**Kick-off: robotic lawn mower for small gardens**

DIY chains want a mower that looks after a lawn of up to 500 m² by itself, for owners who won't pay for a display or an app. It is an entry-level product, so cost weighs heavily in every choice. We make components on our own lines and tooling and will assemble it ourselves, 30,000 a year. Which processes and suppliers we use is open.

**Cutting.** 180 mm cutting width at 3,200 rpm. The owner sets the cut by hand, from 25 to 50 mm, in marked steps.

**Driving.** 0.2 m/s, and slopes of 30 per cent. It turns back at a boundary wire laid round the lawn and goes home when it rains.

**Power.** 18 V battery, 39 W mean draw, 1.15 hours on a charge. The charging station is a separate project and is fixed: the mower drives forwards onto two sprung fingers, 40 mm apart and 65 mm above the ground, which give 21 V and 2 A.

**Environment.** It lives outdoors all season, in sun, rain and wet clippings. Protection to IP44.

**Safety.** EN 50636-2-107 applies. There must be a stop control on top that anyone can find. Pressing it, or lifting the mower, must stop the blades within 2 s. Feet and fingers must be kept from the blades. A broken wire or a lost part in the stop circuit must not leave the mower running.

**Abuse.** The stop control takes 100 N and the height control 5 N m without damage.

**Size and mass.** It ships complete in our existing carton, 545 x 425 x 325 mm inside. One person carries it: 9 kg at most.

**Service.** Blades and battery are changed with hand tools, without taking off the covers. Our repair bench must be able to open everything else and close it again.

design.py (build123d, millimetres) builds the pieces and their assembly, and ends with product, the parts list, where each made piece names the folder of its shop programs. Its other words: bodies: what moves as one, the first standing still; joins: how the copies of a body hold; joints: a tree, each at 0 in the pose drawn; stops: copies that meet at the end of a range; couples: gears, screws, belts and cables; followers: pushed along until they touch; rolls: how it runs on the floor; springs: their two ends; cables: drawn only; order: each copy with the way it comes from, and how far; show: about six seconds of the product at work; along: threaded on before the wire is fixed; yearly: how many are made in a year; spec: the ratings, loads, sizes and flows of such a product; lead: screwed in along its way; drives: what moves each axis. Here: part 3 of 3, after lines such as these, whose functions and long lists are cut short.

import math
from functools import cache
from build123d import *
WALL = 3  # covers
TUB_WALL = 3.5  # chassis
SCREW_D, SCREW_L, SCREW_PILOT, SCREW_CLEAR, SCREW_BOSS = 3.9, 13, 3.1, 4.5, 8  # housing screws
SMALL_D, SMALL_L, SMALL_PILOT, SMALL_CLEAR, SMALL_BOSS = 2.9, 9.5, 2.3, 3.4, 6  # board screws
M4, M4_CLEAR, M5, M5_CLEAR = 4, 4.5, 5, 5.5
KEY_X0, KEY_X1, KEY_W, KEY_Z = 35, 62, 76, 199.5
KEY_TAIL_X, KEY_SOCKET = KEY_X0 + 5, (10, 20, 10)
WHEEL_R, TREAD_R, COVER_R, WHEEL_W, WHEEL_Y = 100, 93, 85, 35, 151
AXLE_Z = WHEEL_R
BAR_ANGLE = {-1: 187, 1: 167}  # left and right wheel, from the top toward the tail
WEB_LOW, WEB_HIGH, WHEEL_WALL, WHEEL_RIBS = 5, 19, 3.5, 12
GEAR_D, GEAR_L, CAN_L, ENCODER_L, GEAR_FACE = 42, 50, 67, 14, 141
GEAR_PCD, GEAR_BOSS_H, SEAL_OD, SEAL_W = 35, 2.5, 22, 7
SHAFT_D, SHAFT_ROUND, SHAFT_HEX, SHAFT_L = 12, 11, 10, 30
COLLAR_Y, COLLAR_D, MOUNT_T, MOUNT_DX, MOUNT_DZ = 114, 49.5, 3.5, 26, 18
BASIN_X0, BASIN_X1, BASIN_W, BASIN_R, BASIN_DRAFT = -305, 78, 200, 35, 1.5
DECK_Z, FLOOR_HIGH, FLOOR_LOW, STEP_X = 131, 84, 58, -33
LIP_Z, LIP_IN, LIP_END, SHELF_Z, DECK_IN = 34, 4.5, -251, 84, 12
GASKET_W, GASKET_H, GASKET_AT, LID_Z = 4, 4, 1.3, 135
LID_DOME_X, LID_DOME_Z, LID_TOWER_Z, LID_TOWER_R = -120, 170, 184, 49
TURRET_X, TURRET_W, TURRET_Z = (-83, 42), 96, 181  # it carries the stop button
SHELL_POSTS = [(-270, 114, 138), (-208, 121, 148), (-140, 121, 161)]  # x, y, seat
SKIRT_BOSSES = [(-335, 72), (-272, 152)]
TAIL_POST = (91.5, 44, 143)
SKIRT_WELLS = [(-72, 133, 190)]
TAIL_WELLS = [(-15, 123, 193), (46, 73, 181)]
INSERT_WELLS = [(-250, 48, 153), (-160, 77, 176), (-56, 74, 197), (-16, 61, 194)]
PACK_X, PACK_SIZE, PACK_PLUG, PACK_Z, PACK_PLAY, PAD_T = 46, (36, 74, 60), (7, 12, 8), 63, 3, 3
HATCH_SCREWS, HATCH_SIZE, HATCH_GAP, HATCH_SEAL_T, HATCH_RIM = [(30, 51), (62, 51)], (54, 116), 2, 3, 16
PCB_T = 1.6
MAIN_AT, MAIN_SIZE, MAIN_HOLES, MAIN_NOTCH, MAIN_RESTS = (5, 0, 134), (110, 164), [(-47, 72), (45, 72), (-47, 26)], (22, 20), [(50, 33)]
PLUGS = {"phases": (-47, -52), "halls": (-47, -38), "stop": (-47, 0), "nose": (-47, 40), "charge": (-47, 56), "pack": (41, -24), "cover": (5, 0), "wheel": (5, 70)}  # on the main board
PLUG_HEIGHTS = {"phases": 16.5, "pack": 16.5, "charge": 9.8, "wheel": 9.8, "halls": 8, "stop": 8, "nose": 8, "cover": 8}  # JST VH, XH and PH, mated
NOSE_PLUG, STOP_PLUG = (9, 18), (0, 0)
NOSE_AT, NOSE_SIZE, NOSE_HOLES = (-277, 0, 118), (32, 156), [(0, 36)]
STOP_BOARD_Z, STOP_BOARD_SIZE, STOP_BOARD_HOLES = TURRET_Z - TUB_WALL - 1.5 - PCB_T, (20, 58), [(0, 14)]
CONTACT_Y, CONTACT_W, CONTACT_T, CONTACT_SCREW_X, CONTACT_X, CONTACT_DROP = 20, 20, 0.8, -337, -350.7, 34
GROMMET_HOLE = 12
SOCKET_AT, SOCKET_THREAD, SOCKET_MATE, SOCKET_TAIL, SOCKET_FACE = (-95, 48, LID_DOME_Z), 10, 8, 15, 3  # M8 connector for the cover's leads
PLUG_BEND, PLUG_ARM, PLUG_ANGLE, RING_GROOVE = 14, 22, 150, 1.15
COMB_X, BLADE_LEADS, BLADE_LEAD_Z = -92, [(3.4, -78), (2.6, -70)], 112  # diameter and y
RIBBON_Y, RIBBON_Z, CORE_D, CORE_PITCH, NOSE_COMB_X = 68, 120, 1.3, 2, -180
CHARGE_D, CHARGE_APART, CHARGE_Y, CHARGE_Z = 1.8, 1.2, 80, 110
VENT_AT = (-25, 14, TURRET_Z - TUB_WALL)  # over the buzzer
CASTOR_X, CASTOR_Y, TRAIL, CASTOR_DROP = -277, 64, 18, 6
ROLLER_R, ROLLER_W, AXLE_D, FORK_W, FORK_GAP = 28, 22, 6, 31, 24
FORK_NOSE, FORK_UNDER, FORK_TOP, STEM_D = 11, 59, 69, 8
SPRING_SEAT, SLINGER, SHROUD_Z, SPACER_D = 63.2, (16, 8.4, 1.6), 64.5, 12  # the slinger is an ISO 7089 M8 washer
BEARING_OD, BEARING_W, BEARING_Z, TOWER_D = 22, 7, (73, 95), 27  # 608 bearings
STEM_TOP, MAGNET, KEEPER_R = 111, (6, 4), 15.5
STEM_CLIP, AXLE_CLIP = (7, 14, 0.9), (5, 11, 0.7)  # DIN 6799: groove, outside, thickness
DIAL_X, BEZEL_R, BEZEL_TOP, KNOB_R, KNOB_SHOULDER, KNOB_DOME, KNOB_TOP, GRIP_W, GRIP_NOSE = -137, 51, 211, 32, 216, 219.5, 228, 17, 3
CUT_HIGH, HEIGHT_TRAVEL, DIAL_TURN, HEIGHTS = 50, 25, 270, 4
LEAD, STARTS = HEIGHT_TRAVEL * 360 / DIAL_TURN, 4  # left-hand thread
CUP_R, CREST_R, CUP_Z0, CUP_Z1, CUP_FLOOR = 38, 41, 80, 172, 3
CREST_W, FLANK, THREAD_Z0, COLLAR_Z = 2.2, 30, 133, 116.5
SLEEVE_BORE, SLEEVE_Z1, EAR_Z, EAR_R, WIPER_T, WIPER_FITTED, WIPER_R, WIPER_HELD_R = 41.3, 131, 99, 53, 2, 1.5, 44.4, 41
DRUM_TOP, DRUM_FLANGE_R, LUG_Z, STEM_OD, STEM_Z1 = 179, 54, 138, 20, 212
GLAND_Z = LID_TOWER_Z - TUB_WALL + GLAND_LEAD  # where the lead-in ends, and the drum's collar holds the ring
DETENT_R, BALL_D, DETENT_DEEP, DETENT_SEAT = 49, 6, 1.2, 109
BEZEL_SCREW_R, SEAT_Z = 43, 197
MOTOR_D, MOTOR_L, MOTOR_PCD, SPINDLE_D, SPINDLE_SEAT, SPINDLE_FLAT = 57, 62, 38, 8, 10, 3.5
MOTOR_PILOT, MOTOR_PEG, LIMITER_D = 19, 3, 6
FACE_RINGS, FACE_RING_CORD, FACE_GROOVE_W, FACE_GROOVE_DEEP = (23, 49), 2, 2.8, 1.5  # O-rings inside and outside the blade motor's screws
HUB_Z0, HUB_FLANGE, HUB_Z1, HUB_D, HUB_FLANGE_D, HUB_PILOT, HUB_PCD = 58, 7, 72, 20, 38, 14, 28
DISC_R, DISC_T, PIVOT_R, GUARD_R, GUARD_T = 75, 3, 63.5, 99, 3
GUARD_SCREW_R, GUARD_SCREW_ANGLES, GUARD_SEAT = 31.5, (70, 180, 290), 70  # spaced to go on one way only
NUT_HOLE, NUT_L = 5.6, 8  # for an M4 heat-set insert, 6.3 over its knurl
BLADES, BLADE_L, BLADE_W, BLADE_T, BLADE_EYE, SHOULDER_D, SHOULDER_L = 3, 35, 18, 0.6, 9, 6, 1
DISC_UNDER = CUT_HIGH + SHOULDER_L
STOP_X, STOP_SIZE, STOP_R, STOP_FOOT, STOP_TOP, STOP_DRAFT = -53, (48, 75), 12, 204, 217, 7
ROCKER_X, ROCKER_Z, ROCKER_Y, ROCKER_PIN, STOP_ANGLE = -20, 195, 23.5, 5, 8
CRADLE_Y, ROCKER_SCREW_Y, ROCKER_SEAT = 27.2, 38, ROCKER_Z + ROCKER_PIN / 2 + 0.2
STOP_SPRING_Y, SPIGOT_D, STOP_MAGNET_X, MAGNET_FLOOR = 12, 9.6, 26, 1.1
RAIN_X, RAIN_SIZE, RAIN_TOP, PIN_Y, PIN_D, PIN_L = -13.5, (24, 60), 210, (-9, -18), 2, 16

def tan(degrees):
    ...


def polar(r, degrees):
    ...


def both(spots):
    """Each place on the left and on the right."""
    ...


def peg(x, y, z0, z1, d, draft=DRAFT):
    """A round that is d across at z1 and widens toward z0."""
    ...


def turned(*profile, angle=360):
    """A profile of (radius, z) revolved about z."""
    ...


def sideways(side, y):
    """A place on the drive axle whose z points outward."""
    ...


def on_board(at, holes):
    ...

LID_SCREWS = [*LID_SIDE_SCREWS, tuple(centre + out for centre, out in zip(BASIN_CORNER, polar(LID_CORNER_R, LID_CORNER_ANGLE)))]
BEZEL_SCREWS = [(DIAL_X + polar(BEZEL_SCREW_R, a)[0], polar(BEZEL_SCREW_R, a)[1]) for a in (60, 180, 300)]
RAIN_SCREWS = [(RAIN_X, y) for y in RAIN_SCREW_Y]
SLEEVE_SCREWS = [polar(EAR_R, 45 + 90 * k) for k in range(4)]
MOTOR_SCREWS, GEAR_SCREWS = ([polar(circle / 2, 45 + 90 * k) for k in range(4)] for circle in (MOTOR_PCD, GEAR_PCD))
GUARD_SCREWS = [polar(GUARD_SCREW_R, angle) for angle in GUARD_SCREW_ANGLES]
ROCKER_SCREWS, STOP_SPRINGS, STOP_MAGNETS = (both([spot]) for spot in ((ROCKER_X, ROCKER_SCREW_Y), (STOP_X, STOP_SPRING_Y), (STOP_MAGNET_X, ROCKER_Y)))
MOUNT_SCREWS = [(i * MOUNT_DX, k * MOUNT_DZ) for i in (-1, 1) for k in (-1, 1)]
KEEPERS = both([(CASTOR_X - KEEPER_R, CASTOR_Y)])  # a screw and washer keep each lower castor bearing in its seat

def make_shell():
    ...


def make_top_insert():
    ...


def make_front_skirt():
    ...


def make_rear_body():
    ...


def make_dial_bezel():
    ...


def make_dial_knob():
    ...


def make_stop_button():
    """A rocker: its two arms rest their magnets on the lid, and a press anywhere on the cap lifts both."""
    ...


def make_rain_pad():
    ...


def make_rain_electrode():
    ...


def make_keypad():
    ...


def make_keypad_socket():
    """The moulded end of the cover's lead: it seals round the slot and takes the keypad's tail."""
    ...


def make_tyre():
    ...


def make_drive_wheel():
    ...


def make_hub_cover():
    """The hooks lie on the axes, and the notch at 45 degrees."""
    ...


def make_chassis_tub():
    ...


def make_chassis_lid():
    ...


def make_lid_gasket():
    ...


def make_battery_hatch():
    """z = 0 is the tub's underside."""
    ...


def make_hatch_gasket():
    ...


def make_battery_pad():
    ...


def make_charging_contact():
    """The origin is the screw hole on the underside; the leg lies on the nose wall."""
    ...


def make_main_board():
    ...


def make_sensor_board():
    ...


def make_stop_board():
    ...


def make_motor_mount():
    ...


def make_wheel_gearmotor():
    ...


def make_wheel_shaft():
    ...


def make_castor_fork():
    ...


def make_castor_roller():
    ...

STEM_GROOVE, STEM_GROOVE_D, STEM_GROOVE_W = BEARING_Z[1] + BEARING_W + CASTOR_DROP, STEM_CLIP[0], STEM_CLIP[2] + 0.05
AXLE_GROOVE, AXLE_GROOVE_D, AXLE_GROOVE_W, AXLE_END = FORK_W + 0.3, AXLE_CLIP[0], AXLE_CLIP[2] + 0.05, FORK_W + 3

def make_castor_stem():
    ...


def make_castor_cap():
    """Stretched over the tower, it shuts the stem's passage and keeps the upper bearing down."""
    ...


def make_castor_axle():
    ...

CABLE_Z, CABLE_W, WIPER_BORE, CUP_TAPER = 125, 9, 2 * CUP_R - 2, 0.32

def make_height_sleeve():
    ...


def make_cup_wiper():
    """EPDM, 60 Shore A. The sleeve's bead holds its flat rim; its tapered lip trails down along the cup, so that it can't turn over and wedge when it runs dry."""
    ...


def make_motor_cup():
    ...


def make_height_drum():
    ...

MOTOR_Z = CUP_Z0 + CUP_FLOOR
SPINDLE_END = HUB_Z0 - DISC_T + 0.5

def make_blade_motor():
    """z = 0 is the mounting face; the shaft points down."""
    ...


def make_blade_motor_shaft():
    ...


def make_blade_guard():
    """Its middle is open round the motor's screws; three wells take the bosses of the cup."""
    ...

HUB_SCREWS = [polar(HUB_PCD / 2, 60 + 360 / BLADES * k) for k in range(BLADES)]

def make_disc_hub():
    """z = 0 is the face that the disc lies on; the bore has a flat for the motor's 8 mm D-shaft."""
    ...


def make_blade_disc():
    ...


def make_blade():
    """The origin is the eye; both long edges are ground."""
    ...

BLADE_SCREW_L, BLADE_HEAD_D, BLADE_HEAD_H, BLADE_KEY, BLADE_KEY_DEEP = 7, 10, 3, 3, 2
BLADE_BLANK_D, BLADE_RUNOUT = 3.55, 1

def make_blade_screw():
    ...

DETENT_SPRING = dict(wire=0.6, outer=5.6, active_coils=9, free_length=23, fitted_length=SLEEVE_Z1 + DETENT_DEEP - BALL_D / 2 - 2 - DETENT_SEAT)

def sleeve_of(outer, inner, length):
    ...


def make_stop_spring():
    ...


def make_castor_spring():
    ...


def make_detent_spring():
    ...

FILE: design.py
def pan_screw(d, length, head_d, head_h, point):
    with BuildPart() as screw:
        add(turned((0, -length), (d * (0.1 if point > 1 else 0.39), -length), (d / 2, point - length), (d / 2, 0), (head_d / 2, 0), (head_d / 2, head_h * 0.5), (head_d * 0.32, head_h), (0, head_h)))
        with BuildSketch(Plane.XY.offset(head_h)):
            Rectangle(head_d * 0.52, d * 0.2)
            Rectangle(d * 0.2, head_d * 0.52)
        extrude(amount=-head_h * 0.55, mode=Mode.SUBTRACT)
    return screw.part


def e_clip(groove, outer, thickness):
    with BuildPart() as clip:
        with BuildSketch():
            Circle(outer / 2)
            Circle(groove / 2, mode=Mode.SUBTRACT)
            Polygon((0, -groove * 0.42), (groove * 0.4, -groove * 0.42), (outer / 2, -groove * 0.5), (outer / 2, groove * 0.5), (groove * 0.4, groove * 0.42), (0, groove * 0.42), align=None, mode=Mode.SUBTRACT)
        extrude(amount=thickness)
    return clip.part


def shaft_seal(d):
    """A lip seal with a dust lip; the air side lies on z = 0."""
    r, h, w = d / 2, (SEAL_OD - d) / 2, SEAL_W
    case = [(0.93, 0), (1, 0.1), (1, 0.9), (0.93, 1), (0.76, 1), (0.72, 0.95), (0.72, 0.28)]
    lips = [(0.3, 0.28), (0.25, 0.42), (0.3, 0.56), (0.36, 0.8), (0.3, 0.95), (0.23, 0.95), (0, 0.72), (0.205, 0.28), (0, 0.1), (0, 0.04), (0.22, 0)]
    return turned(*((r + a * h, b * w) for a, b in case), *((r + a * w, b * w) for a, b in lips))


def o_ring(bore, cord):
    with BuildPart() as seal:
        Torus((bore + cord) / 2, cord / 2)
    return seal.part


def make_outer_ring():
    """Of a 608 bearing, with its sunk seals."""
    r, w = BEARING_OD / 2, BEARING_W
    return turned((6.35, 0.4), (9.5, 0.4), (9.5, 0), (r, 0), (r, w), (9.5, w), (9.5, w - 0.4), (6.35, w - 0.4))


def make_ball():
    with BuildPart() as ball:
        Sphere(BALL_D / 2)
    return ball.part


def make_grommet():
    """It comes threaded on the two charging leads, and its membrane closes round them."""
    r = GROMMET_HOLE / 2
    with BuildPart() as grommet:
        add(turned((0, 1), (3.5, 1), (3.5, -2), (r + 0.5, -2), (r + 1.5, 0), (r, 0), (r, TUB_WALL), (r + 2.5, TUB_WALL), (r + 2, TUB_WALL + 2), (3.5, TUB_WALL + 2), (3.5, 2.5), (0, 2.5)))
        add([peg(0, side * CHARGE_APART, 0, TUB_WALL, CHARGE_D, 0) for side in (-1, 1)], mode=Mode.SUBTRACT)
    return grommet.part


def make_cover_socket():
    """z = 0 is the seat of the flange, which has a groove for its O-ring."""
    r, bore = SOCKET_THREAD / 2, SOCKET_MATE / 2
    return turned((0, -SOCKET_TAIL), (3, -SOCKET_TAIL), (3, 3 - SOCKET_TAIL), (r, 3 - SOCKET_TAIL), (r, RING_GROOVE), (r + 2, RING_GROOVE), (r + 2, 0), (r + 3, 0), (r + 3, SOCKET_FACE), (bore, SOCKET_FACE),
                  (bore, SOCKET_FACE - 7), (0, SOCKET_FACE - 7))


def make_cover_plug():
    """z = 0 is the socket's face; the lead leaves toward +x."""
    with BuildPart() as plug_:
        add(turned((0, -6), (SOCKET_MATE / 2, -6), (SOCKET_MATE / 2, 0), (5.2, 0), (5.2, 6), (4.5, 6), (4.5, PLUG_BEND + 3.5), (3.5, PLUG_BEND + 4.5), (0, PLUG_BEND + 4.5)))
        add(peg(0, 0, 0, PLUG_ARM, 6.5, 2).moved(Location((0, 0, PLUG_BEND), (0, 90, 0))))
    return plug_.part


def thin_nut(d, flats, height):
    with BuildPart() as nut:
        with BuildSketch():
            RegularPolygon(flats / 2, 6, major_radius=False)
            Circle(d / 2, mode=Mode.SUBTRACT)
        extrude(amount=height)
    return nut.part


def make_vent():
    r = GROMMET_HOLE / 2
    return turned((2, -3), (r - 0.5, -3), (r + 0.4, -0.5), (r + 0.4, 0), (r, 0), (r, TUB_WALL), (r + 2.5, TUB_WALL), (r + 2.5, TUB_WALL + 3), (r + 1.5, TUB_WALL + 4), (0, TUB_WALL + 4), (0, TUB_WALL + 1), (2, TUB_WALL + 1))


def make_battery_pack():
    with BuildPart() as pack:
        Box(*PACK_SIZE, align=(Align.CENTER, Align.CENTER, Align.MIN))
        fillet(pack.edges().filter_by(Axis.Z), 4)
        with Locations((0, 0, PACK_SIZE[2])):  # its socket, with the plug of the lead in it
            Box(*PACK_PLUG, align=(Align.CENTER, Align.CENTER, Align.MIN))
    return pack.part


def make_ring_terminal():
    with BuildPart() as terminal:
        with BuildSketch():
            Circle(4)
            with Locations((5, 0)):
                Rectangle(10, 3.6)
            Circle(2.15, mode=Mode.SUBTRACT)
        extrude(amount=0.8)
        with Locations((7.5, 0, 0)):
            Box(5, 3.6, 3.2, align=(Align.CENTER, Align.CENTER, Align.MIN))
    return terminal.part


# ---- Places
FLIP = Rot(180, 0, 0)
SIDES = (-1, 1)
DIAL = Pos(DIAL_X, 0, 0)
CASTORS = [Pos(CASTOR_X, side * CASTOR_Y, 0) for side in SIDES]
AXLES = [place * Location((TRAIL, FORK_W / 2, ROLLER_R), (90, 0, 0)) for place in CASTORS]
DRIVES = [sideways(side, GEAR_FACE) for side in SIDES]
SPINS = [Rot(0, 0, side * (BAR_ANGLE[side] - 90)) for side in SIDES]
WHEELS = [sideways(side, WHEEL_Y) * spin for side, spin in zip(SIDES, SPINS)]
PIVOTS = [DIAL * Rot(0, 0, 360 / BLADES * k) * Pos(PIVOT_R, 0, 0) for k in range(BLADES)]
HUB_TOP = GEAR_FACE + SHAFT_L - WHEEL_Y + WHEEL_WALL
GROMMET = Location((BASIN_X0 + (DECK_Z - CHARGE_Z) * tan(BASIN_DRAFT), 0, CHARGE_Z), (0, 90 - BASIN_DRAFT, 0))
COVER_PLUG = Pos(SOCKET_AT) * Pos(0, 0, SOCKET_FACE) * Rot(0, 0, PLUG_ANGLE)
TERMINAL_T, WAVE_T, WASHER_T = 0.8, 0.5, 1

if __name__ == "__main__":
    screw, small = pan_screw(SCREW_D, SCREW_L, 7.4, 3.2, 3.1), pan_screw(SMALL_D, SMALL_L, 5.5, 2.4, 2.3)
    m4_10, m5_12 = pan_screw(M4, 10, 8, 3.1, 0.5), pan_screw(M5, 12, 9.5, 3.7, 0.6)
    spacer, limiter = sleeve_of(SPACER_D, STEM_D + 0.4, BEARING_Z[1] - BEARING_Z[0] - BEARING_W), sleeve_of(LIMITER_D, 4.3, CUP_FLOOR)
    washer_4, wave_washer, washer_5, bonded_seal = sleeve_of(12, 4.3, WASHER_T), sleeve_of(9, 4.3, WAVE_T), sleeve_of(15, 5.3, WASHER_T), sleeve_of(7.2, 4.1, WASHER_T)
    magnet, cap, slinger, castor_spring = sleeve_of(MAGNET[0], 0, MAGNET[1]), make_castor_cap(), sleeve_of(*SLINGER), make_castor_spring()
    wheel, tyre, cover, mount, gearmotor, shaft = make_drive_wheel(), make_tyre(), make_hub_cover(), make_motor_mount(), make_wheel_gearmotor(), make_wheel_shaft()
    fork, roller, stem, axle = make_castor_fork(), make_castor_roller(), make_castor_stem(), make_castor_axle()
    outer_ring, inner_ring = make_outer_ring(), sleeve_of(12.5, STEM_D, BEARING_W)
    wheel_seal, mount_ring, stem_clip, axle_clip = shaft_seal(SHAFT_D), o_ring(GEAR_D, 2.5), e_clip(*STEM_CLIP), e_clip(*AXLE_CLIP)
    blade, blade_screw, nut = make_blade(), make_blade_screw(), sleeve_of(NUT_HOLE, M4, NUT_L)
    electrode, spring, contact, terminal = make_rain_electrode(), make_stop_spring(), make_charging_contact(), make_ring_terminal()
    assembly = Compound(children=[
        Location() * make_chassis_tub(),  # Chassis tub-1
        Location() * make_chassis_lid(),  # Chassis lid-1
        Pos(0, 0, DECK_Z) * make_lid_gasket(),  # Lid gasket-1
        *[Pos(x, y, LID_Z + TUB_WALL) * screw for x, y in both(LID_SCREWS)],  # Lid screw
        GROMMET * make_grommet(),  # Nose grommet-1
        Pos(SOCKET_AT) * make_cover_socket(),  # Cover socket-1
        Pos(SOCKET_AT) * Pos(0, 0, RING_GROOVE / 2) * o_ring(SOCKET_THREAD, 1.5),  # Socket O-ring-1
        Pos(SOCKET_AT) * Pos(0, 0, -TUB_WALL - 5) * thin_nut(SOCKET_THREAD, 16, 5),  # Socket nut-1
        COVER_PLUG * make_cover_plug(),  # Cover plug-1
        Pos(VENT_AT) * make_vent(),  # Vent plug-1
        Location() * make_front_skirt(),  # Front skirt-1
        Location() * make_rear_body(),  # Rear body-1
        Location() * make_shell(),  # Shell-1
        Location() * make_top_insert(),  # Top insert-1
        *[Pos(x, y, z - WALL) * FLIP * screw for x, y, z in both(INSERT_WELLS)],  # Insert screw
        *[Pos(x, y, z - WALL) * FLIP * screw for x, y, z in both(SKIRT_WELLS + TAIL_WELLS)],  # Shell screw
        *[Pos(x, y, z - (WALL if z > DECK_Z else TUB_WALL)) * FLIP * screw for x, y, z in both(SHELL_POSTS + [TAIL_POST] + [(*p, SHELF_Z) for p in SKIRT_BOSSES])],  # Body screw
        DIAL * make_dial_bezel(),  # Dial bezel-1
        DIAL * make_dial_knob(),  # Dial knob-1
        *[Pos(x, y, SEAT_Z - WALL) * FLIP * small for x, y in BEZEL_SCREWS + RAIN_SCREWS],  # Trim screw
        Location() * make_stop_button(),  # Stop button-1
        *[Pos(x, y, TURRET_Z) * spring for x, y in STOP_SPRINGS],  # Stop spring
        *[Pos(x, y, ROCKER_SEAT) * washer_5 for x, y in ROCKER_SCREWS],  # Stop washer
        *[Pos(x, y, ROCKER_SEAT + WASHER_T) * screw for x, y in ROCKER_SCREWS],  # Button screw
        *[Pos(x, y, TURRET_Z + MAGNET_FLOOR) * magnet for x, y in STOP_MAGNETS],  # Stop magnet
        Pos(RAIN_X, 0, 0) * make_rain_pad(),  # Rain pad-1
        *[Pos(RAIN_X, y, RAIN_TOP - 0.5) * electrode for y in PIN_Y],  # Rain electrode
        Pos((KEY_X0 + KEY_X1) / 2, 0, KEY_Z) * make_keypad(),  # Keypad-1
        Pos(KEY_TAIL_X, 0, KEY_Z - WALL) * make_keypad_socket(),  # Keypad socket-1
        *[place * wheel for place in WHEELS],  # Drive wheel
        *[place * tyre for place in WHEELS],  # Tyre
        *[place * Rot(0, 0, -45) * cover for place in WHEELS],  # Hub cover
        *[place * Pos(0, 0, HUB_TOP) * washer_5 for place in WHEELS],  # Wheel washer
        *[place * Pos(0, 0, HUB_TOP + 1) * m5_12 for place in WHEELS],  # Wheel screw
        *[place * mount for place in DRIVES],  # Motor mount
        *[place * gearmotor for place in DRIVES],  # Wheel gearmotor
        *[place * spin * shaft for place, spin in zip(DRIVES, SPINS)],  # Wheel shaft
        *[place * Pos(0, 0, GEAR_BOSS_H + SEAL_W + 0.3) * FLIP * wheel_seal for place in DRIVES],  # Wheel shaft seal
        *[sideways(side, COLLAR_Y + 0.95) * mount_ring for side in SIDES],  # Mount O-ring
        *[place * Pos(x, y, 3) * bonded_seal for place in DRIVES for x, y in GEAR_SCREWS],  # Sealing washer
        *[place * Pos(x, y, 3 + WASHER_T) * m4_10 for place in DRIVES for x, y in GEAR_SCREWS],  # Gearmotor screw
        *[sideways(side, COLLAR_Y + MOUNT_T) * Pos(x, y, 0) * screw for side in SIDES for x, y in MOUNT_SCREWS],  # Mount screw
        *[place * fork for place in CASTORS],  # Castor fork
        *[place * stem for place in CASTORS],  # Castor stem
        *[place * Pos(0, 0, SPRING_SEAT) * castor_spring for place in CASTORS],  # Castor spring
        *[place * Pos(0, 0, BEARING_Z[0] - SLINGER[2]) * slinger for place in CASTORS],  # Castor washer
        *[place * Pos(0, 0, z) * outer_ring for place in CASTORS for z in BEARING_Z],  # Castor bearing outer ring
        *[place * Pos(0, 0, z) * inner_ring for place in CASTORS for z in BEARING_Z],  # Castor bearing inner ring
        *[place * Pos(0, 0, BEARING_Z[0] + BEARING_W) * spacer for place in CASTORS],  # Bearing spacer
        *[place * Pos(0, 0, STEM_GROOVE) * stem_clip for place in CASTORS],  # Stem clip
        *[place * Pos(0, 0, STEM_TOP) * magnet for place in CASTORS],  # Lift magnet
        *[place * cap for place in CASTORS],  # Castor cap
        *[Pos(x, y, BEARING_Z[0] - WASHER_T) * washer_4 for x, y in KEEPERS],  # Keeper washer
        *[Pos(x, y, BEARING_Z[0] - WASHER_T) * FLIP * screw for x, y in KEEPERS],  # Keeper screw
        *[place * axle for place in AXLES],  # Castor axle
        *[place * Pos(0, 0, FORK_W / 2) * roller for place in AXLES],  # Castor roller
        *[place * Pos(0, 0, AXLE_GROOVE) * axle_clip for place in AXLES],  # Axle clip
        DIAL * Pos(0, 0, FLOOR_HIGH + TUB_WALL) * make_cup_wiper(),  # Cup wiper-1

        DIAL * make_height_sleeve(),  # Height sleeve-1
        *[DIAL * Pos(x, y, EAR_Z + 3) * screw for x, y in SLEEVE_SCREWS],  # Sleeve screw
        DIAL * Pos(0, DETENT_R, DETENT_SEAT) * make_detent_spring(),  # Detent spring-1
        DIAL * Pos(0, DETENT_R, SLEEVE_Z1 + DETENT_DEEP - BALL_D / 2) * make_ball(),  # Detent ball-1
        DIAL * make_height_drum(),  # Height drum-1
        DIAL * Pos(0, 0, GLAND_Z + 1.05) * o_ring(STEM_OD - 0.5, 2),  # Drum O-ring-1
        DIAL * make_motor_cup(),  # Motor cup-1
        DIAL * Pos(0, 0, MOTOR_Z - FACE_GROOVE_DEEP / 2) * o_ring(FACE_RINGS[0], FACE_RING_CORD),  # Pilot O-ring-1
        DIAL * Pos(0, 0, MOTOR_Z - FACE_GROOVE_DEEP / 2) * o_ring(FACE_RINGS[1], FACE_RING_CORD),  # Motor O-ring-1
        DIAL * Pos(0, 0, MOTOR_Z) * make_blade_motor(),  # Blade motor-1
        DIAL * make_blade_motor_shaft(),  # Blade motor shaft-1
        DIAL * Pos(0, 0, CUP_Z0 - SEAL_W) * shaft_seal(SPINDLE_SEAT),  # Spindle seal-1
        DIAL * make_blade_guard(),  # Blade guard-1
        *[DIAL * Pos(x, y, GUARD_SEAT - WALL) * FLIP * screw for x, y in GUARD_SCREWS],  # Guard screw
        *[DIAL * Pos(x, y, CUP_Z0) * limiter for x, y in MOTOR_SCREWS],  # Screw sleeve
        *[DIAL * Pos(x, y, CUP_Z0 - WAVE_T) * wave_washer for x, y in MOTOR_SCREWS],  # Spring washer
        *[DIAL * Pos(x, y, CUP_Z0 - WAVE_T) * FLIP * m4_10 for x, y in MOTOR_SCREWS],  # Blade motor screw
        DIAL * Pos(0, 0, HUB_Z0) * make_disc_hub(),  # Disc hub-1
        DIAL * Pos(0, 0, HUB_Z0 - DISC_T - 1) * washer_4,  # Spindle washer-1
        DIAL * Pos(0, 0, HUB_Z0 - DISC_T - 1) * FLIP * m4_10,  # Spindle screw-1
        DIAL * make_blade_disc(),  # Blade disc-1
        *[DIAL * Pos(x, y, HUB_Z0 - DISC_T - WAVE_T) * wave_washer for x, y in HUB_SCREWS],  # Disc washer
        *[DIAL * Pos(x, y, HUB_Z0 - DISC_T - WAVE_T) * FLIP * m4_10 for x, y in HUB_SCREWS],  # Disc screw
        *[place * Pos(0, 0, DISC_UNDER) * nut for place in PIVOTS],  # Blade nut
        *[place * Pos(0, 0, CUT_HIGH) * blade for place in PIVOTS],  # Blade
        *[place * Pos(0, 0, DISC_UNDER) * blade_screw for place in PIVOTS],  # Blade screw
        Pos(PACK_X, 0, PACK_Z) * make_battery_pack(),  # Battery pack-1
        Pos(PACK_X, 0, PACK_Z + PACK_SIZE[2] - 1) * make_battery_pad(),  # Battery pad-1
        Pos(PACK_X, 0, FLOOR_LOW) * make_battery_hatch(),  # Battery hatch-1
        Pos(PACK_X, 0, FLOOR_LOW - HATCH_GAP) * make_hatch_gasket(),  # Hatch gasket-1
        *[Pos(x, y, FLOOR_LOW - HATCH_GAP - WALL) * FLIP * screw for x, y in both(HATCH_SCREWS)],  # Hatch screw
        Pos(MAIN_AT) * make_main_board(),  # Main board-1
        Pos(NOSE_AT) * make_sensor_board(),  # Sensor board-1
        Pos(STOP_MAGNET_X, 0, STOP_BOARD_Z) * make_stop_board(),  # Stop board-1
        *[Pos(x, y, at[2] + PCB_T) * small for at, holes in ((MAIN_AT, MAIN_HOLES), (NOSE_AT, NOSE_HOLES)) for x, y in on_board(at, holes)],  # Board screw
        *[Pos(x, y, STOP_BOARD_Z) * FLIP * small for x, y in on_board((STOP_MAGNET_X, 0), STOP_BOARD_HOLES)],  # Stop board screw
        *[Pos(CONTACT_SCREW_X, side * CONTACT_Y, SHELF_Z) * contact for side in SIDES],  # Charging contact
        *[Location((CONTACT_SCREW_X, side * CONTACT_Y, SHELF_Z + CONTACT_T), (0, 0, -90 * side)) * terminal for side in SIDES],  # Ring terminal
        *[Pos(CONTACT_SCREW_X, side * CONTACT_Y, SHELF_Z + CONTACT_T + TERMINAL_T) * wave_washer for side in SIDES],  # Contact washer
        *[Pos(CONTACT_SCREW_X, side * CONTACT_Y, SHELF_Z + CONTACT_T + TERMINAL_T + WAVE_T) * screw for side in SIDES],  # Contact screw
    ])


def copies(name, *numbers):
    return [f"{name}-{n}" for n in numbers]


def all_of(name, count):
    return copies(name, *range(1, count + 1))


def made(name, material, finish, **more):
    return {name: {"folder": name.lower().replace(" ", "_"), "material": material, "finish": finish, **more}}


def unit(bought, material, finish, grams, **more):
    return {"bought": bought, "material": material, "finish": finish, "grams": grams, **more}


def thread(d, pitch, start, end, male=False):
    return {"male": male, "d": d, "pitch": pitch, "from": list(start), "to": list(end)}


def put(names, way, travel):
    return {"put": [names] if isinstance(names, str) else names, "from": list(way), "travel": travel}


def hinge(name, on, moves, at, axis, **more):
    return {"name": name, "type": "hinge", "on": on, "moves": moves, "at": list(at), "axis": list(axis), **more}


def slide(name, on, moves, at, travel, **more):
    return {"name": name, "type": "slide", "on": on, "moves": moves, "at": list(at), "axis": [0, 0, 1], "range": [-travel, 0], **more}


UP, DOWN, BACK, AHEAD, RIGHT, LEFT = (0, 0, 1), (0, 0, -1), (1, 0, 0), (-1, 0, 0), (0, 1, 0), (0, -1, 0)
HANDS = {1: "left", 2: "right"}
BLACK, BLUE, RED = "#262626 plastic", "#4f7890 plastic", "#f0442e plastic"
HOUSING_SCREW, BOARD_SCREW = {"bought": f"TAPPING {SCREW_D}x{SCREW_L}", "finish": "stainless steel"}, {"bought": f"TAPPING {SMALL_D}x{SMALL_L}", "finish": "stainless steel"}
GEARMOTOR = "planetary gear motor 42 mm, for an 18 V pack, 169:1, 22 rpm at 15 V, 4.5 N m, 1.2 A, ball bearings, suppressed, Hall encoder"  # ordered with a mower's flange and hexagon shaft
BLADE_MOTOR = "brushless motor 57 mm, for an 18 V pack, 50 W, 3200 rpm at 15 V, 0.15 N m, ball bearings, Hall encoder"
WHEEL_SPEED = round(math.degrees(200 / WHEEL_R))  # 0.2 m/s


def castor_steps(n):
    return [{"put": [f"Castor bearing outer ring-{2 * n - 1}", f"Castor bearing inner ring-{2 * n - 1}"], "from": list(DOWN), "travel": 60},
            put(f"Keeper washer-{n}", DOWN, 60), put(f"Keeper screw-{n}", DOWN, 60), put(f"Bearing spacer-{n}", UP, 60),
            {"put": [f"Castor bearing outer ring-{2 * n}", f"Castor bearing inner ring-{2 * n}"], "from": list(UP), "travel": 60},
            {"group": f"castor {n}", "steps": [{"put": [f"Castor fork-{n}"]}, put(f"Castor stem-{n}", UP, 20), put(f"Castor roller-{n}", DOWN, 60), put(f"Castor axle-{n}", (0, 1, 0), 40), put(f"Axle clip-{n}", (-1, 0, 0), 15),
                                               put(f"Castor spring-{n}", UP, 55), put(f"Castor washer-{n}", UP, 45)]},
            put(f"@castor {n}", DOWN, 90), {"put": [f"Stem clip-{n}"], "path": [[-12, 0, 0], [0, 0, 50]]}, put(f"Lift magnet-{n}", UP, 40), put(f"Castor cap-{n}", UP, 50)]


def drive_steps(n):
    out, screws = (0, SIDES[n - 1], 0), range(4 * n - 3, 4 * n + 1)
    return [{"group": f"drive {n}", "steps": [{"put": [f"Wheel gearmotor-{n}", f"Wheel shaft-{n}"]}, put(f"Mount O-ring-{n}", out, 70), put(f"Motor mount-{n}", out, 70), put(copies("Sealing washer", *screws), out, 40),
                                              put(copies("Gearmotor screw", *screws), out, 40), put(f"Wheel shaft seal-{n}", out, 35)]}, put(f"@drive {n}", out, 170), put(copies("Mount screw", *screws), out, 60)]


def wheel_steps(n):
    out = (0, SIDES[n - 1], 0)
    return [{"group": f"wheel {n}", "steps": [{"put": [f"Drive wheel-{n}"]}, {"put": [f"Tyre-{n}"], "in_place": "poured"}]}, put(f"@wheel {n}", out, 45),  # the tyre is injected round the wheel
            *(put(f"{name}-{n}", out, 45) for name in ("Wheel washer", "Wheel screw", "Hub cover"))]


def plug(name, side=1, along=0):
    """Where a lead enters its plug on the main board."""
    return Vector(MAIN_AT) + Vector(PLUGS[name][0], side * PLUGS[name][1] + along, PCB_T + PLUG_HEIGHTS[name])


def over(start, end):
    """Up beside the main board, and over into a plug."""
    start = Vector(*start, end.Z)
    return [(start - Vector(0, 0, 8), UP), (start, UP), ((start + end) / 2 + Vector(0, 0, (end - start).length / 2), (end - start).normalized()), (end, DOWN)]


def cable(d, colour, *way, moving=0):
    """way: places and headings; the first few may ride on the cutter unit."""
    return {"d": d, "finish": f"{colour} rubber", "through": [["cutter unit" if k < moving else "chassis", [round(v, 1) for v in at], [round(v, 2) for v in heading]] for k, (at, heading) in enumerate(way)]}


def cores(count):
    """Of a ribbon: each core's place across it, and its colour."""
    return [((k - (count - 1) / 2) * CORE_PITCH, ("red", "black", "grey")[min(k, 2)]) for k in range(count)]


def wheel_lead(side):
    """It leaves the encoder's end along the axle, so that plug and lead go through the collar ahead of the motor."""
    out, x, y, z = (0, side, 0), side * 8, GEAR_FACE - GEAR_L - CAN_L - ENCODER_L, AXLE_Z + 24
    return cable(3.4, "black", ((x, side * y, AXLE_Z), (0, -side, 0)), ((x, side * (y - 12), AXLE_Z + 12), UP), ((x, side * y, z), out), ((4, side * 79, z), out), *over((4, side * 91), plug("wheel", side)))


def blade_lead(d, dx, y, end):
    out = (0, -1, 0)
    return cable(d, "black", ((DIAL_X + dx, -MOTOR_D / 2, CABLE_Z), out), ((DIAL_X + dx, -48, CABLE_Z), out), ((COMB_X, y, BLADE_LEAD_Z), BACK), *over((-63, end.Y - 5), end), moving=2)


def charge_lead(side, colour):
    """It stays in the tub; its ring terminal goes out through the grommet's hole."""
    y, end = side * CHARGE_APART, plug("charge", along=side * 1.25)
    return cable(CHARGE_D, colour, ((CONTACT_SCREW_X, side * (CONTACT_Y - 10), SHELF_Z + 2.4), (0, -side, 0)), ((CONTACT_SCREW_X + 1, y, SHELF_Z + 11), UP), ((CONTACT_SCREW_X + 3, y, CHARGE_Z - 7), UP),
                 ((CONTACT_SCREW_X + 10, y, CHARGE_Z), BACK), ((-262, y, CHARGE_Z), BACK), ((-232 - y, 36, CHARGE_Z), RIGHT), ((-195, CHARGE_Y + y, CHARGE_Z), BACK),
                 ((COMB_X + 3, CHARGE_Y + y, CHARGE_Z), BACK), *over((-64, end.Y + 6), end))


def nose_core(y, colour):
    start = Vector(NOSE_AT) + Vector(NOSE_PLUG[0] + 6, NOSE_PLUG[1] + y, 4)
    return cable(CORE_D, colour, (start, BACK), ((NOSE_COMB_X - 3, RIBBON_Y + y, RIBBON_Z), BACK), ((COMB_X + 3, RIBBON_Y + y, RIBBON_Z), BACK), *over((-64, 44 + y), plug("nose", along=y)))


def stop_core(y, colour):
    """Folded once under the lid, which lifts 90 mm before it is unplugged."""
    x, end = STOP_MAGNET_X + STOP_PLUG[0], plug("stop", along=y)
    return cable(CORE_D, colour, ((x, y, STOP_BOARD_Z - 8.6), DOWN), ((x - 5, y, 160.5), AHEAD), ((-72, y, 160.5), AHEAD), ((-77, y, 155.5), DOWN), ((-72, y, 150.5), BACK), ((end.X - 6, y, 150.5), BACK), (end, DOWN))


def pack_lead():
    """Its loop lets the pack come out through the hatch, where it is unplugged."""
    x, z, end = PACK_X, 163, plug("pack")
    return cable(3.6, "red", ((x, 0, PACK_Z + PACK_SIZE[2] + PACK_PLUG[2]), UP), ((x, 0, z - 12), UP), ((x + 12, 0, z), BACK), ((x + 24, -12, z), LEFT), ((x + 24, -44, z), LEFT), ((x + 12, -56, z), AHEAD),
                 ((x, -44, z), RIGHT), ((x, end.Y - 11.4, z), RIGHT), (end, DOWN))


def socket_lead():
    """The pigtail of the cover's socket hangs in a loop, for lifting the lid."""
    (x, y, z), end = SOCKET_AT, plug("cover")
    return cable(3, "grey", ((x, y, z - SOCKET_TAIL), DOWN), ((x, y, 128), DOWN), ((x + 11, y - 13, 112), (0.65, -0.75, 0)), ((x + 22, 22, 128), UP), ((x + 22, 22, 140), UP), ((x + 34, 22, 154), BACK),
                 ((end.X - 12, 22, 154), BACK), ((end.X, 10, 154), LEFT), (end, DOWN))


def cover_lead():
    """From the keypad's socket in a loop beside the dial to the plug, which a hand reaches with the cover held 300 mm up."""
    z, end = LID_DOME_Z + 3, COVER_PLUG * Pos(PLUG_ARM, 0, PLUG_BEND)
    return cable(4.5, "grey", ((KEY_TAIL_X, KEY_SOCKET[1] / 2, KEY_Z - 9), RIGHT), ((KEY_TAIL_X, 30, KEY_Z - 10), RIGHT), ((28, 66, z + 3), (-0.6, 0.8, -0.1)), ((-10, 86, z), AHEAD), ((-118, 90, z), AHEAD),
                 ((-172, 95, 151), (-1, 0, -0.3)), ((-193, 77, 148), LEFT), ((-172, 59, 153), (1, 0, 0.4)), ((-138, 64, 177), (1, 0, 0.7)), (end.position, (*polar(1, PLUG_ANGLE + 180), 0)))


def keypad_tail():
    return cable(0.5, "grey", ((KEY_TAIL_X, 0, KEY_Z), DOWN), ((KEY_TAIL_X, 0, KEY_Z - WALL), DOWN))


def rain_lead(y):
    """Its sleeve is pushed on the electrode; it runs back between the arms of the stop button."""
    tip, z = RAIN_TOP - 0.5 - PIN_L, KEY_Z - 11
    return cable(1.2, "blue", ((RAIN_X, y, tip), DOWN), ((RAIN_X + 6, y, z - 1), BACK), ((KEY_TAIL_X - 20, y / 3, z), BACK), ((KEY_TAIL_X - KEY_SOCKET[0] / 2, y / 3, z), BACK))


# Rails. VBAT: the pack, 18 V (21 V full), 10 A slow fuse F1. VM: VBAT through Q1, 7 A running and 13 A for a moment, for the three motors.
#   VSYS: VBAT through the power switch Q10, which the power key closes and U1 holds, or the station's voltage. Switched off, the pack feeds only leakage, under 0.1 mA, and Q1 can't close.
#   +5V: U2 from VSYS, 3 A, for encoders, Hall switches and buzzer. +3V3: U3, 0.8 A, for the controller U1.
# Charging: 21 V, 2 A from the nose contacts to J2, through F2, the shunt of U12, the switch Q8 and a diode. U1 closes Q8 only while the pack's thermistor (J1) reads 0 to 45 C, and opens it at 0.15 A.
# Wheel motors (1.2 A, limited to 2.5 A): bridges U7 and U8; their encoders go to U1; both through the six-core wheel leads to J7 and J8.
#   U13 and U14 measure each bridge's current: a wheel takes about 0.12 A in the air, 0.24 A rolling and 0.6 A against an obstacle. With the tilt from U9, U1 so finds a collision or a raised tail.
# Blade motor (4.2 A, 8.4 A peak): half bridges U4 to U6, phase lead to J3; its Hall encoder has a lead of its own to J4. U1 holds it at 3200 rpm on any charge, and brakes it by shorting its windings.
# Every magnet is fitted south pole down and every Hall switch faces up, so the flux leaves each by its marked face, which closes it: by 35.5 mT at the latest; it opens again by 15.
# Stop button: each of its two magnets holds a switch of the stop board closed with 47 mT; the press lifts them 6.5 mm, to 8 mT, and they have opened after 3.7. Stop lead to J5.
# Lift: a switch over each castor, at 47 mT on the ground and 9 when its spring has pushed it out, as it also does with the mower on its back; nose lead to J6.
# Closed means run, so a lost magnet or any open core stops. Either stop switch or both lift switches clear the latch U11, which opens Q1 until U1 sets it anew on a key. One lift switch alone tells U1, which stops all motors until a key is pressed if it stays open for 0.5 s.
# Boundary coils: sensor board, nose lead to J6, analogue inputs of U1. Tilt and impact: U9.
# Keypad and rain electrodes: tail and sleeves plug into the ready-made cover lead; its M8 plug goes into the lid's socket, and that to J9.
# Pack, wheel, blade, cover and socket leads and the keypad's tail have several cores, drawn as one
CABLES = [
    pack_lead(), *(wheel_lead(side) for side in SIDES),
    *(blade_lead(d, dx, y, plug(name)) for (d, y), dx, name in zip(BLADE_LEADS, (-2, 2), ("phases", "halls"))),
    *(stop_core(y, colour) for y, colour in cores(4)), *(nose_core(y, colour) for y, colour in cores(6)),
    charge_lead(-1, "red"), charge_lead(1, "black"), socket_lead(),
    cover_lead(), keypad_tail(), *(rain_lead(y) for y in PIN_Y),
]
product = {
    "name": "Robotic lawn mower",
    "yearly": 30000,
    "pieces": {
        **made("Chassis tub", "PP-GF30", BLACK), **made("Chassis lid", "PP-GF30", BLACK), **made("Lid gasket", "silicone", "white rubber"),
        **made("Front skirt", "PP", BLACK), **made("Rear body", "PP", BLACK), **made("Shell", "ASA", BLUE), **made("Top insert", "PP", BLACK),
        **made("Dial bezel", "ASA", BLACK), **made("Dial knob", "ASA", BLACK), **made("Stop button", "ASA", RED), **made("Rain pad", "ASA", BLACK),
        **made("Rain electrode", "stainless steel 304", "stainless steel"), **made("Stop spring", "stainless steel 304", "stainless steel"), **made("Detent spring", "stainless steel 304", "stainless steel"),
        **made("Drive wheel", "PP-GF30", BLACK), **made("Tyre", "TPE", "black rubber"), **made("Hub cover", "PP", BLUE), **made("Motor mount", "PA6-GF30", BLACK),
        **made("Castor fork", "PA6-GF30", BLACK), **made("Castor roller", "PP", BLACK), **made("Castor stem", "stainless steel 304", "stainless steel"), **made("Castor axle", "stainless steel 304", "stainless steel"),
        **made("Castor spring", "stainless steel 304", "stainless steel"), **made("Castor cap", "TPE", "black rubber"), **made("Cup wiper", "rubber EPDM", "black rubber"), **made("Height sleeve", "PP-GF30", BLACK), **made("Height drum", "acetal (POM)", BLACK), **made("Motor cup", "PP-GF30", BLACK),
        **made("Blade guard", "PP", BLACK), **made("Blade disc", "PA6-GF30", BLACK), **made("Blade", "stainless steel 420", "stainless steel"),
        **made("Disc hub", "aluminium 6061-T6", "aluminium", threads=[thread(M4, 0.7, (x, y, 0), (x, y, HUB_FLANGE)) for x, y in HUB_SCREWS]),
        **made("Blade screw", "stainless steel 304", "stainless steel", threads=[thread(M4, 0.7, (0, 0, BLADE_RUNOUT), (0, 0, BLADE_SCREW_L), True)]),
        **made("Battery hatch", "PP-GF30", BLACK), **made("Hatch gasket", "foam", "black foam"), **made("Battery pad", "foam", "black foam"), **made("Charging contact", "brass C260", "nickel"),
        **made("Main board", "FR4", "green"), **made("Sensor board", "FR4", "green"), **made("Stop board", "FR4", "green"),
        **{f"{name} screw": HOUSING_SCREW for name in ("Lid", "Insert", "Shell", "Body", "Button", "Mount", "Sleeve", "Hatch", "Contact", "Keeper", "Guard")},
        **{f"{name} screw": BOARD_SCREW for name in ("Trim", "Board", "Stop board")},
        # the machine screws and the blade screws carry a patch of thread lock, which isn't drawn
        **{f"{name} screw": {"bought": f"ISO7045 {size}", "finish": "stainless steel"} for name, size in (("Gearmotor", "M4x10"), ("Spindle", "M4x10"), ("Disc", "M4x10"), ("Blade motor", "M4x10"), ("Wheel", "M5x12"))},
        "Blade nut": unit("heat-set insert M4 x 8, knurl 6.3, for a 5.6 hole", "brass", "brass", 1.1, threads=[thread(M4, 0.7, (0, 0, 0), (0, 0, NUT_L))]),  # drawn without the knurl
        "Screw sleeve": unit("split compression limiter 4.3 x 6 x 3, stainless", "stainless steel", "stainless steel", 0.3),
        "Castor washer": {"bought": "ISO7089 M8", "finish": "stainless steel"},
        **{name: unit("large washer ISO7093 M4, 12 x 1, stainless", "stainless steel", "stainless steel", 0.8) for name in ("Spindle washer", "Keeper washer")},
        "Sealing washer": unit("bonded seal M4, 4.1 x 7.2 x 1, nitrile in a stainless ring", "stainless steel", "stainless steel", 0.2),
        **{name: unit("large washer ISO7093 M5, 15 x 1, stainless", "stainless steel", "stainless steel", 1.2) for name in ("Wheel washer", "Stop washer")},
        "Stem clip": {"bought": f"DIN6799 {STEM_GROOVE_D}", "finish": "stainless steel"}, "Axle clip": {"bought": f"DIN6799 {AXLE_GROOVE_D}", "finish": "stainless steel"},
        **{f"{name} washer": {"bought": "DIN137 M4", "finish": "stainless steel"} for name in ("Spring", "Disc", "Contact")},
        **{f"Castor bearing {ring_} ring": unit("ball bearing 608-2RS, 8 x 22 x 7", "stainless steel", "stainless steel", grams) for ring_, grams in (("outer", 8), ("inner", 4))},
        "Bearing spacer": unit("spacer sleeve 8.4 x 12 x 15, aluminium", "aluminium", "aluminium", 2.3),
        **{f"{name} magnet": {"bought": "MAGNET %gx%g" % MAGNET} for name in ("Stop", "Lift")}, "Detent ball": {"bought": f"BALL {BALL_D}"},
        "Mount O-ring": {"bought": f"ORING {GEAR_D}x2.5"}, "Drum O-ring": {"bought": f"ORING {STEM_OD - 0.5}x2"}, "Socket O-ring": {"bought": f"ORING {SOCKET_THREAD}x1.5"},
        **{f"{name} O-ring": {"bought": f"ORING {bore}x{FACE_RING_CORD}"} for name, bore in zip(("Pilot", "Motor"), FACE_RINGS)},
        "Wheel shaft seal": unit("rotary shaft seal 12 x 22 x 7, type AS, nbr", "rubber", "black rubber", 4.1),
        "Spindle seal": unit("rotary shaft seal 10 x 22 x 7, type AS, nbr", "rubber", "black rubber", 4.5),
        "Wheel gearmotor": unit(GEARMOTOR, "steel and zinc", "steel", 720, threads=[thread(M4, 0.7, (x, y, 0), (x, y, -8)) for x, y in GEAR_SCREWS]),
        "Wheel shaft": unit(GEARMOTOR, "stainless steel", "stainless steel", 35, threads=[thread(M5, 0.8, (0, 0, SHAFT_L), (0, 0, SHAFT_L - 12))]),
        "Blade motor": unit(BLADE_MOTOR, "steel and copper", "steel", 680, threads=[thread(M4, 0.7, (x, y, 0), (x, y, 8)) for x, y in MOTOR_SCREWS]),
        "Blade motor shaft": unit(BLADE_MOTOR, "stainless steel", "stainless steel", 30, threads=[thread(M4, 0.7, (0, 0, SPINDLE_END), (0, 0, SPINDLE_END + 10))]),
        "Battery pack": unit("lithium-ion battery pack 18 V 3 Ah, 5 x 18650, with protection board, thermistor and 3-pole socket", "ABS", "blue plastic", 330),
        "Keypad": unit("self-adhesive membrane keypad, 4 keys, with flat tail and 5-pole plug", "PET", "light grey plastic", 3),
        "Keypad socket": unit("sealed 5-pole socket for a flat tail, with self-adhesive gasket, moulded on the 7-core cover lead", "TPU", "black plastic", 3),
        "Nose grommet": unit("rubber membrane cable grommet for a 12 mm hole, 3.5 mm panel", "rubber EPDM", "black rubber", 1),
        "Cover socket": unit("sealed M8 panel socket, 8 poles, 30 V, with pigtail", "brass, nickel plated", "nickel", 9,
                             threads=[thread(SOCKET_THREAD, 0.75, (0, 0, 3 - SOCKET_TAIL), (0, 0, 0), True), thread(SOCKET_MATE, 1, (0, 0, SOCKET_FACE), (0, 0, SOCKET_FACE - 7))]),
        "Socket nut": {"bought": f"ISO4035 M{SOCKET_THREAD}x0.75", "finish": "stainless steel"},
        "Cover plug": unit("sealed M8 cable plug, 8 poles, angled, 30 V", "TPU", "black plastic", 6, threads=[thread(SOCKET_MATE, 1, (0, 0, -6), (0, 0, 0), True)]),  # its ring turns on the body
        "Vent plug": unit("snap-in membrane vent plug for a 12 mm hole", "TPE", "black rubber", 2),
        "Ring terminal": unit("crimp ring terminal M4, tinned", "copper", "tin", 0.7),
    },
    "bodies": {
        "chassis": [],
        **{f"{hand} wheel": [f"{name}-{n}" for name in ("Drive wheel", "Tyre", "Hub cover", "Wheel washer", "Wheel screw", "Wheel shaft")] for n, hand in HANDS.items()},
        **{f"{hand} swivel": [*copies("Castor bearing inner ring", 2 * n - 1, 2 * n), f"Bearing spacer-{n}", f"Castor washer-{n}"] for n, hand in HANDS.items()},
        **{f"{hand} castor": [f"{name}-{n}" for name in ("Castor fork", "Castor stem", "Stem clip", "Lift magnet", "Castor axle", "Axle clip")] for n, hand in HANDS.items()},
        **{f"{hand} roller": [f"Castor roller-{n}"] for n, hand in HANDS.items()},
        "dial": ["Height drum-1", "Dial knob-1"],
        "detent": ["Detent ball-1"],
        "cutter unit": ["Motor cup-1", "Pilot O-ring-1", "Motor O-ring-1", "Blade motor-1", "Spindle seal-1", "Blade guard-1", *all_of("Guard screw", len(GUARD_SCREWS)),
                        *(c for name in ("Screw sleeve", "Spring washer", "Blade motor screw") for c in all_of(name, 4))],
        "disc": ["Blade motor shaft-1", "Disc hub-1", "Spindle washer-1", "Spindle screw-1", "Blade disc-1", *(c for name in ("Disc washer", "Disc screw", "Blade nut", "Blade screw") for c in all_of(name, BLADES))],
        **{f"blade {n}": [f"Blade-{n}"] for n in range(1, BLADES + 1)},
        "stop button": ["Stop button-1", *all_of("Stop magnet", 2)],
    },
    "joins": [
        ["Keypad-1", "Shell-1", "glue"], ["Battery pad-1", "Battery pack-1", "glue"], ["Keypad socket-1", "Shell-1", "glue"], ["Vent plug-1", "Chassis lid-1", "snap"], ["Spindle seal-1", "Motor cup-1", "press"],
        *([magnet_, "Stop button-1", "glue"] for magnet_ in all_of("Stop magnet", 2)), *([sleeve_, "Motor cup-1", "press"] for sleeve_ in all_of("Screw sleeve", 4)),
        ["Nose grommet-1", "Chassis tub-1", "snap"], *([f"Castor cap-{n}", "Chassis tub-1", "press"] for n in HANDS), *([f"Rain electrode-{n}", "Rain pad-1", "glue"] for n in (1, 2)),
        *([f"Tyre-{n}", f"Drive wheel-{n}", "overmould"] for n in HANDS), *([f"Hub cover-{n}", f"Drive wheel-{n}", "snap"] for n in HANDS), *([f"Wheel shaft seal-{n}", f"Motor mount-{n}", "press"] for n in HANDS),
        *([f"Castor stem-{n}", f"Castor fork-{n}", "press"] for n in HANDS), *([f"Lift magnet-{n}", f"Castor stem-{n}", "glue"] for n in HANDS),
        *([f"Stem clip-{n}", f"Castor stem-{n}", "snap"] for n in HANDS), *([f"Axle clip-{n}", f"Castor axle-{n}", "snap"] for n in HANDS),
        *([ring_, "Chassis tub-1", "press"] for ring_ in all_of("Castor bearing outer ring", 4)),  # a light fit that only centres them: shoulders, keeper washers and caps hold them
        *([nut_, "Blade disc-1", "press"] for nut_ in all_of("Blade nut", BLADES)),  # knurled inserts, melted in with a hot tip
    ],
    "joints": [
        *(hinge(f"{hand} wheel", "chassis", f"{hand} wheel", (0, SIDES[n - 1] * GEAR_FACE, AXLE_Z), (0, -1, 0)) for n, hand in HANDS.items()),
        *(hinge(f"{hand} swivel", "chassis", f"{hand} swivel", (CASTOR_X, SIDES[n - 1] * CASTOR_Y, BEARING_Z[0]), UP) for n, hand in HANDS.items()),
        *(slide(f"{hand} castor drop", f"{hand} swivel", f"{hand} castor", (CASTOR_X, SIDES[n - 1] * CASTOR_Y, BEARING_Z[0]), CASTOR_DROP, lifted=True, holds_by="load") for n, hand in HANDS.items()),
        *(hinge(f"{hand} roller", f"{hand} castor", f"{hand} roller", (CASTOR_X + TRAIL, SIDES[n - 1] * CASTOR_Y, ROLLER_R), (0, -1, 0)) for n, hand in HANDS.items()),
        # the sprung ball holds each of the four heights with 0.18 N m or more, against 0.05 from the weight; between them the thread locks itself and the O-ring drags
        hinge("dial", "chassis", "dial", (DIAL_X, 0, DRUM_TOP), UP, range=[-DIAL_TURN, 0], holds_by=["Drum O-ring-1", "Height drum-1"]),
        slide("detent", "chassis", "detent", (DIAL_X, DETENT_R, SLEEVE_Z1), DETENT_DEEP + 0.3),
        slide("height", "chassis", "cutter unit", (DIAL_X, 0, COLLAR_Z), HEIGHT_TRAVEL),
        hinge("disc", "cutter unit", "disc", (DIAL_X, 0, MOTOR_Z), UP),
        *(hinge(f"blade {k + 1}", "disc", f"blade {k + 1}", (*tuple(place.position)[:2], CUT_HIGH), UP) for k, place in enumerate(PIVOTS)),
        hinge("stop button", "chassis", "stop button", (ROCKER_X, 0, ROCKER_Z), RIGHT, range=[-STOP_ANGLE, 0]),
    ],
    "stops": [
        *({"joint": "dial", "at": at, "between": ["Height drum-1", "Height sleeve-1"]} for at in (0, -DIAL_TURN)),
        *({"joint": "stop button", "at": at, "between": ["Stop button-1", "Chassis lid-1"]} for at in (0, -STOP_ANGLE)),
        *({"joint": f"{hand} castor drop", "at": 0, "between": [f"Castor stem-{n}", f"Castor washer-{n}"]} for n, hand in HANDS.items()),
        *({"joint": f"{hand} castor drop", "at": -CASTOR_DROP, "between": [f"Stem clip-{n}", f"Castor bearing inner ring-{2 * n}"]} for n, hand in HANDS.items()),
    ],
    "couples": [{"follows": "height", "drive": "dial", "ratio": LEAD / 360, "between": ["Motor cup-1", "Height drum-1"], "left": True, "starts": STARTS}],
    "followers": [{"joint": "detent", "between": ["Detent ball-1", "Height drum-1"], "toward": 1}],
    "springs": [
        *({"copy": f"Stop spring-{n}", "from": ["chassis", [x, y, TURRET_Z]], "to": ["stop button", [x, y, STOP_TOP - WALL]]} for n, (x, y) in enumerate(STOP_SPRINGS, 1)),
        *({"copy": f"Castor spring-{n}", "from": [f"{hand} castor", [CASTOR_X, SIDES[n - 1] * CASTOR_Y, SPRING_SEAT]], "to": [f"{hand} swivel", [CASTOR_X, SIDES[n - 1] * CASTOR_Y, BEARING_Z[0] - SLINGER[2]]]} for n, hand in HANDS.items()),
        {"copy": "Detent spring-1", "from": ["chassis", [DIAL_X, DETENT_R, DETENT_SEAT]], "to": ["detent", [DIAL_X, DETENT_R, DETENT_SEAT + DETENT_SPRING["fitted_length"]]]},
    ],
    "rolls": {"along": [-1, 0, 0], "wheels": [[f"{hand} {kind}", f"{name}-{n}"] for kind, name in (("wheel", "Tyre"), ("roller", "Castor roller")) for n, hand in HANDS.items()]},
    "drives": [
        *({"joint": f"{hand} wheel", "by": [f"Wheel gearmotor-{n}", f"Wheel shaft-{n}"], "rated": 4.5, "peak": 9, "speed": WHEEL_SPEED, "brake": False} for n, hand in HANDS.items()),
        {"joint": "disc", "by": ["Blade motor-1", "Blade motor shaft-1"], "rated": 0.15, "peak": 0.3, "speed": 3200 * 6, "brake": False},
    ],
    "cables": CABLES,
    "order": [
        {"put": ["Chassis tub-1"]}, {"put": ["Nose grommet-1"], "path": [[15, 0, 0], [0, 0, 50]]}, *castor_steps(1), *castor_steps(2),
        put("Cup wiper-1", UP, 60), put("Height sleeve-1", UP, 60), put(all_of("Sleeve screw", 4), UP, 50), put("Detent spring-1", UP, 40), put("Detent ball-1", UP, 20),
        {"group": "height unit", "steps": [{"put": ["Motor cup-1"]}, put(all_of("Screw sleeve", 4), DOWN, 20), put("Spindle seal-1", DOWN, 30), put(["Pilot O-ring-1", "Motor O-ring-1"], UP, 100),
                                           put(["Blade motor-1", "Blade motor shaft-1"], UP, 130), put(all_of("Spring washer", 4), DOWN, 40), put(all_of("Blade motor screw", 4), DOWN, 40),
                                           {**put("Height drum-1", UP, 45), "lead": -LEAD, "at": [DIAL_X, 0, LUG_Z]}]},
        put("@height unit", UP, 100), put("Blade guard-1", DOWN, 60), put(all_of("Guard screw", len(GUARD_SCREWS)), DOWN, 50),
        *drive_steps(1), *drive_steps(2),
        put(["Main board-1", "Sensor board-1"], UP, 40), put(all_of("Board screw", 2 * len(MAIN_HOLES + NOSE_HOLES)), UP, 30),
        put("Lid gasket-1", UP, 90), put("Drum O-ring-1", UP, 40),
        {"group": "lid", "steps": [{"put": ["Chassis lid-1"]}, put("Stop board-1", DOWN, 50), put(all_of("Stop board screw", 2), DOWN, 50), put("Vent plug-1", UP, 20),
                                   put("Socket O-ring-1", UP, 20), put("Cover socket-1", UP, 30), put("Socket nut-1", DOWN, 30)]},
        put("@lid", UP, 90), put(all_of("Lid screw", 2 * len(LID_SCREWS)), UP, 60),
        put(all_of("Stop spring", 2), UP, 35), {"group": "button", "steps": [{"put": ["Stop button-1"]}, put(all_of("Stop magnet", 2), UP, 10)]}, put("@button", UP, 40),
        put(all_of("Stop washer", 2), UP, 40), put(all_of("Button screw", 2), UP, 40),
        *(put(all_of(name, 2), UP, 60) for name in ("Charging contact", "Ring terminal", "Contact washer", "Contact screw")),
        put("Cover plug-1", UP, 30),  # it hangs on the cover's lead, and is plugged in with the cover held above
        {"group": "cover", "steps": [
            {"put": ["Top insert-1"]}, put("Dial knob-1", UP, 30), put("Dial bezel-1", UP, 40),
            {"group": "rain sensor", "steps": [{"put": ["Rain pad-1"]}, put(all_of("Rain electrode", 2), UP, 25)]}, put("@rain sensor", UP, 30), put(all_of("Trim screw", 5), DOWN, 40),
            put("Shell-1", DOWN, 90), put(all_of("Insert screw", 2 * len(INSERT_WELLS)), DOWN, 70), put("Keypad-1", UP, 25), put("Keypad socket-1", DOWN, 30),
            put(["Front skirt-1", "Rear body-1"], DOWN, 100), put(all_of("Shell screw", 2 * len(SKIRT_WELLS + TAIL_WELLS)), DOWN, 60)]},
        put("@cover", UP, 180), put(all_of("Body screw", 2 * len(SHELL_POSTS + SKIRT_BOSSES) + 2), DOWN, 110),
        *wheel_steps(1), *wheel_steps(2),
        put("Disc hub-1", DOWN, 40), put("Spindle washer-1", DOWN, 30), put("Spindle screw-1", DOWN, 30),
        {"group": "cutting disc", "steps": [{"put": ["Blade disc-1"]}, put(all_of("Blade nut", BLADES), DOWN, 15), put(all_of("Blade", BLADES), DOWN, 10), put(all_of("Blade screw", BLADES), DOWN, 15)]},
        put("@cutting disc", DOWN, 40), put(all_of("Disc washer", BLADES), DOWN, 30), put(all_of("Disc screw", BLADES), DOWN, 30),
        {"group": "battery", "steps": [{"put": ["Battery pack-1"]}, put("Battery pad-1", UP, 10)]}, put("@battery", DOWN, 90),
        {"group": "hatch", "steps": [{"put": ["Battery hatch-1"]}, put("Hatch gasket-1", UP, 15)]}, put("@hatch", DOWN, 30), put(all_of("Hatch screw", 4), DOWN, 30),
    ],
    "show": [
        {"move": {"dial": -180}, "seconds": 1.2},
        {"move": {"disc": -1080, "roll": 400}, "seconds": 2.5, "steady": True},
        {"move": {"disc": -1800, "left swivel": 60, "right swivel": 45}, "seconds": 1, "steady": True},
        {"move": {"stop button": -STOP_ANGLE}, "seconds": 0.4},
        {"move": {"stop button": 0, "dial": 0, "left swivel": 0, "right swivel": 0}, "seconds": 1.2},
    ],
    "spec": {"size": [475, 372, 228], "grams": 7800, "volts": 18, "watts": 39, "ip": 44, "run_hours": 1.15, "use": "outdoor, wet", "rpm": 3200,
             "work": [{"drive": "dial", "by": "hand", "out": "height", "travel": HEIGHT_TRAVEL, "newtons": 25}],  # the cutter unit's weight and the drag of the wiper when it has run dry
             "loads": [{"joint": "stop button", "newtons": 100}, {"joint": "dial", "newton_metres": 5}]},
}
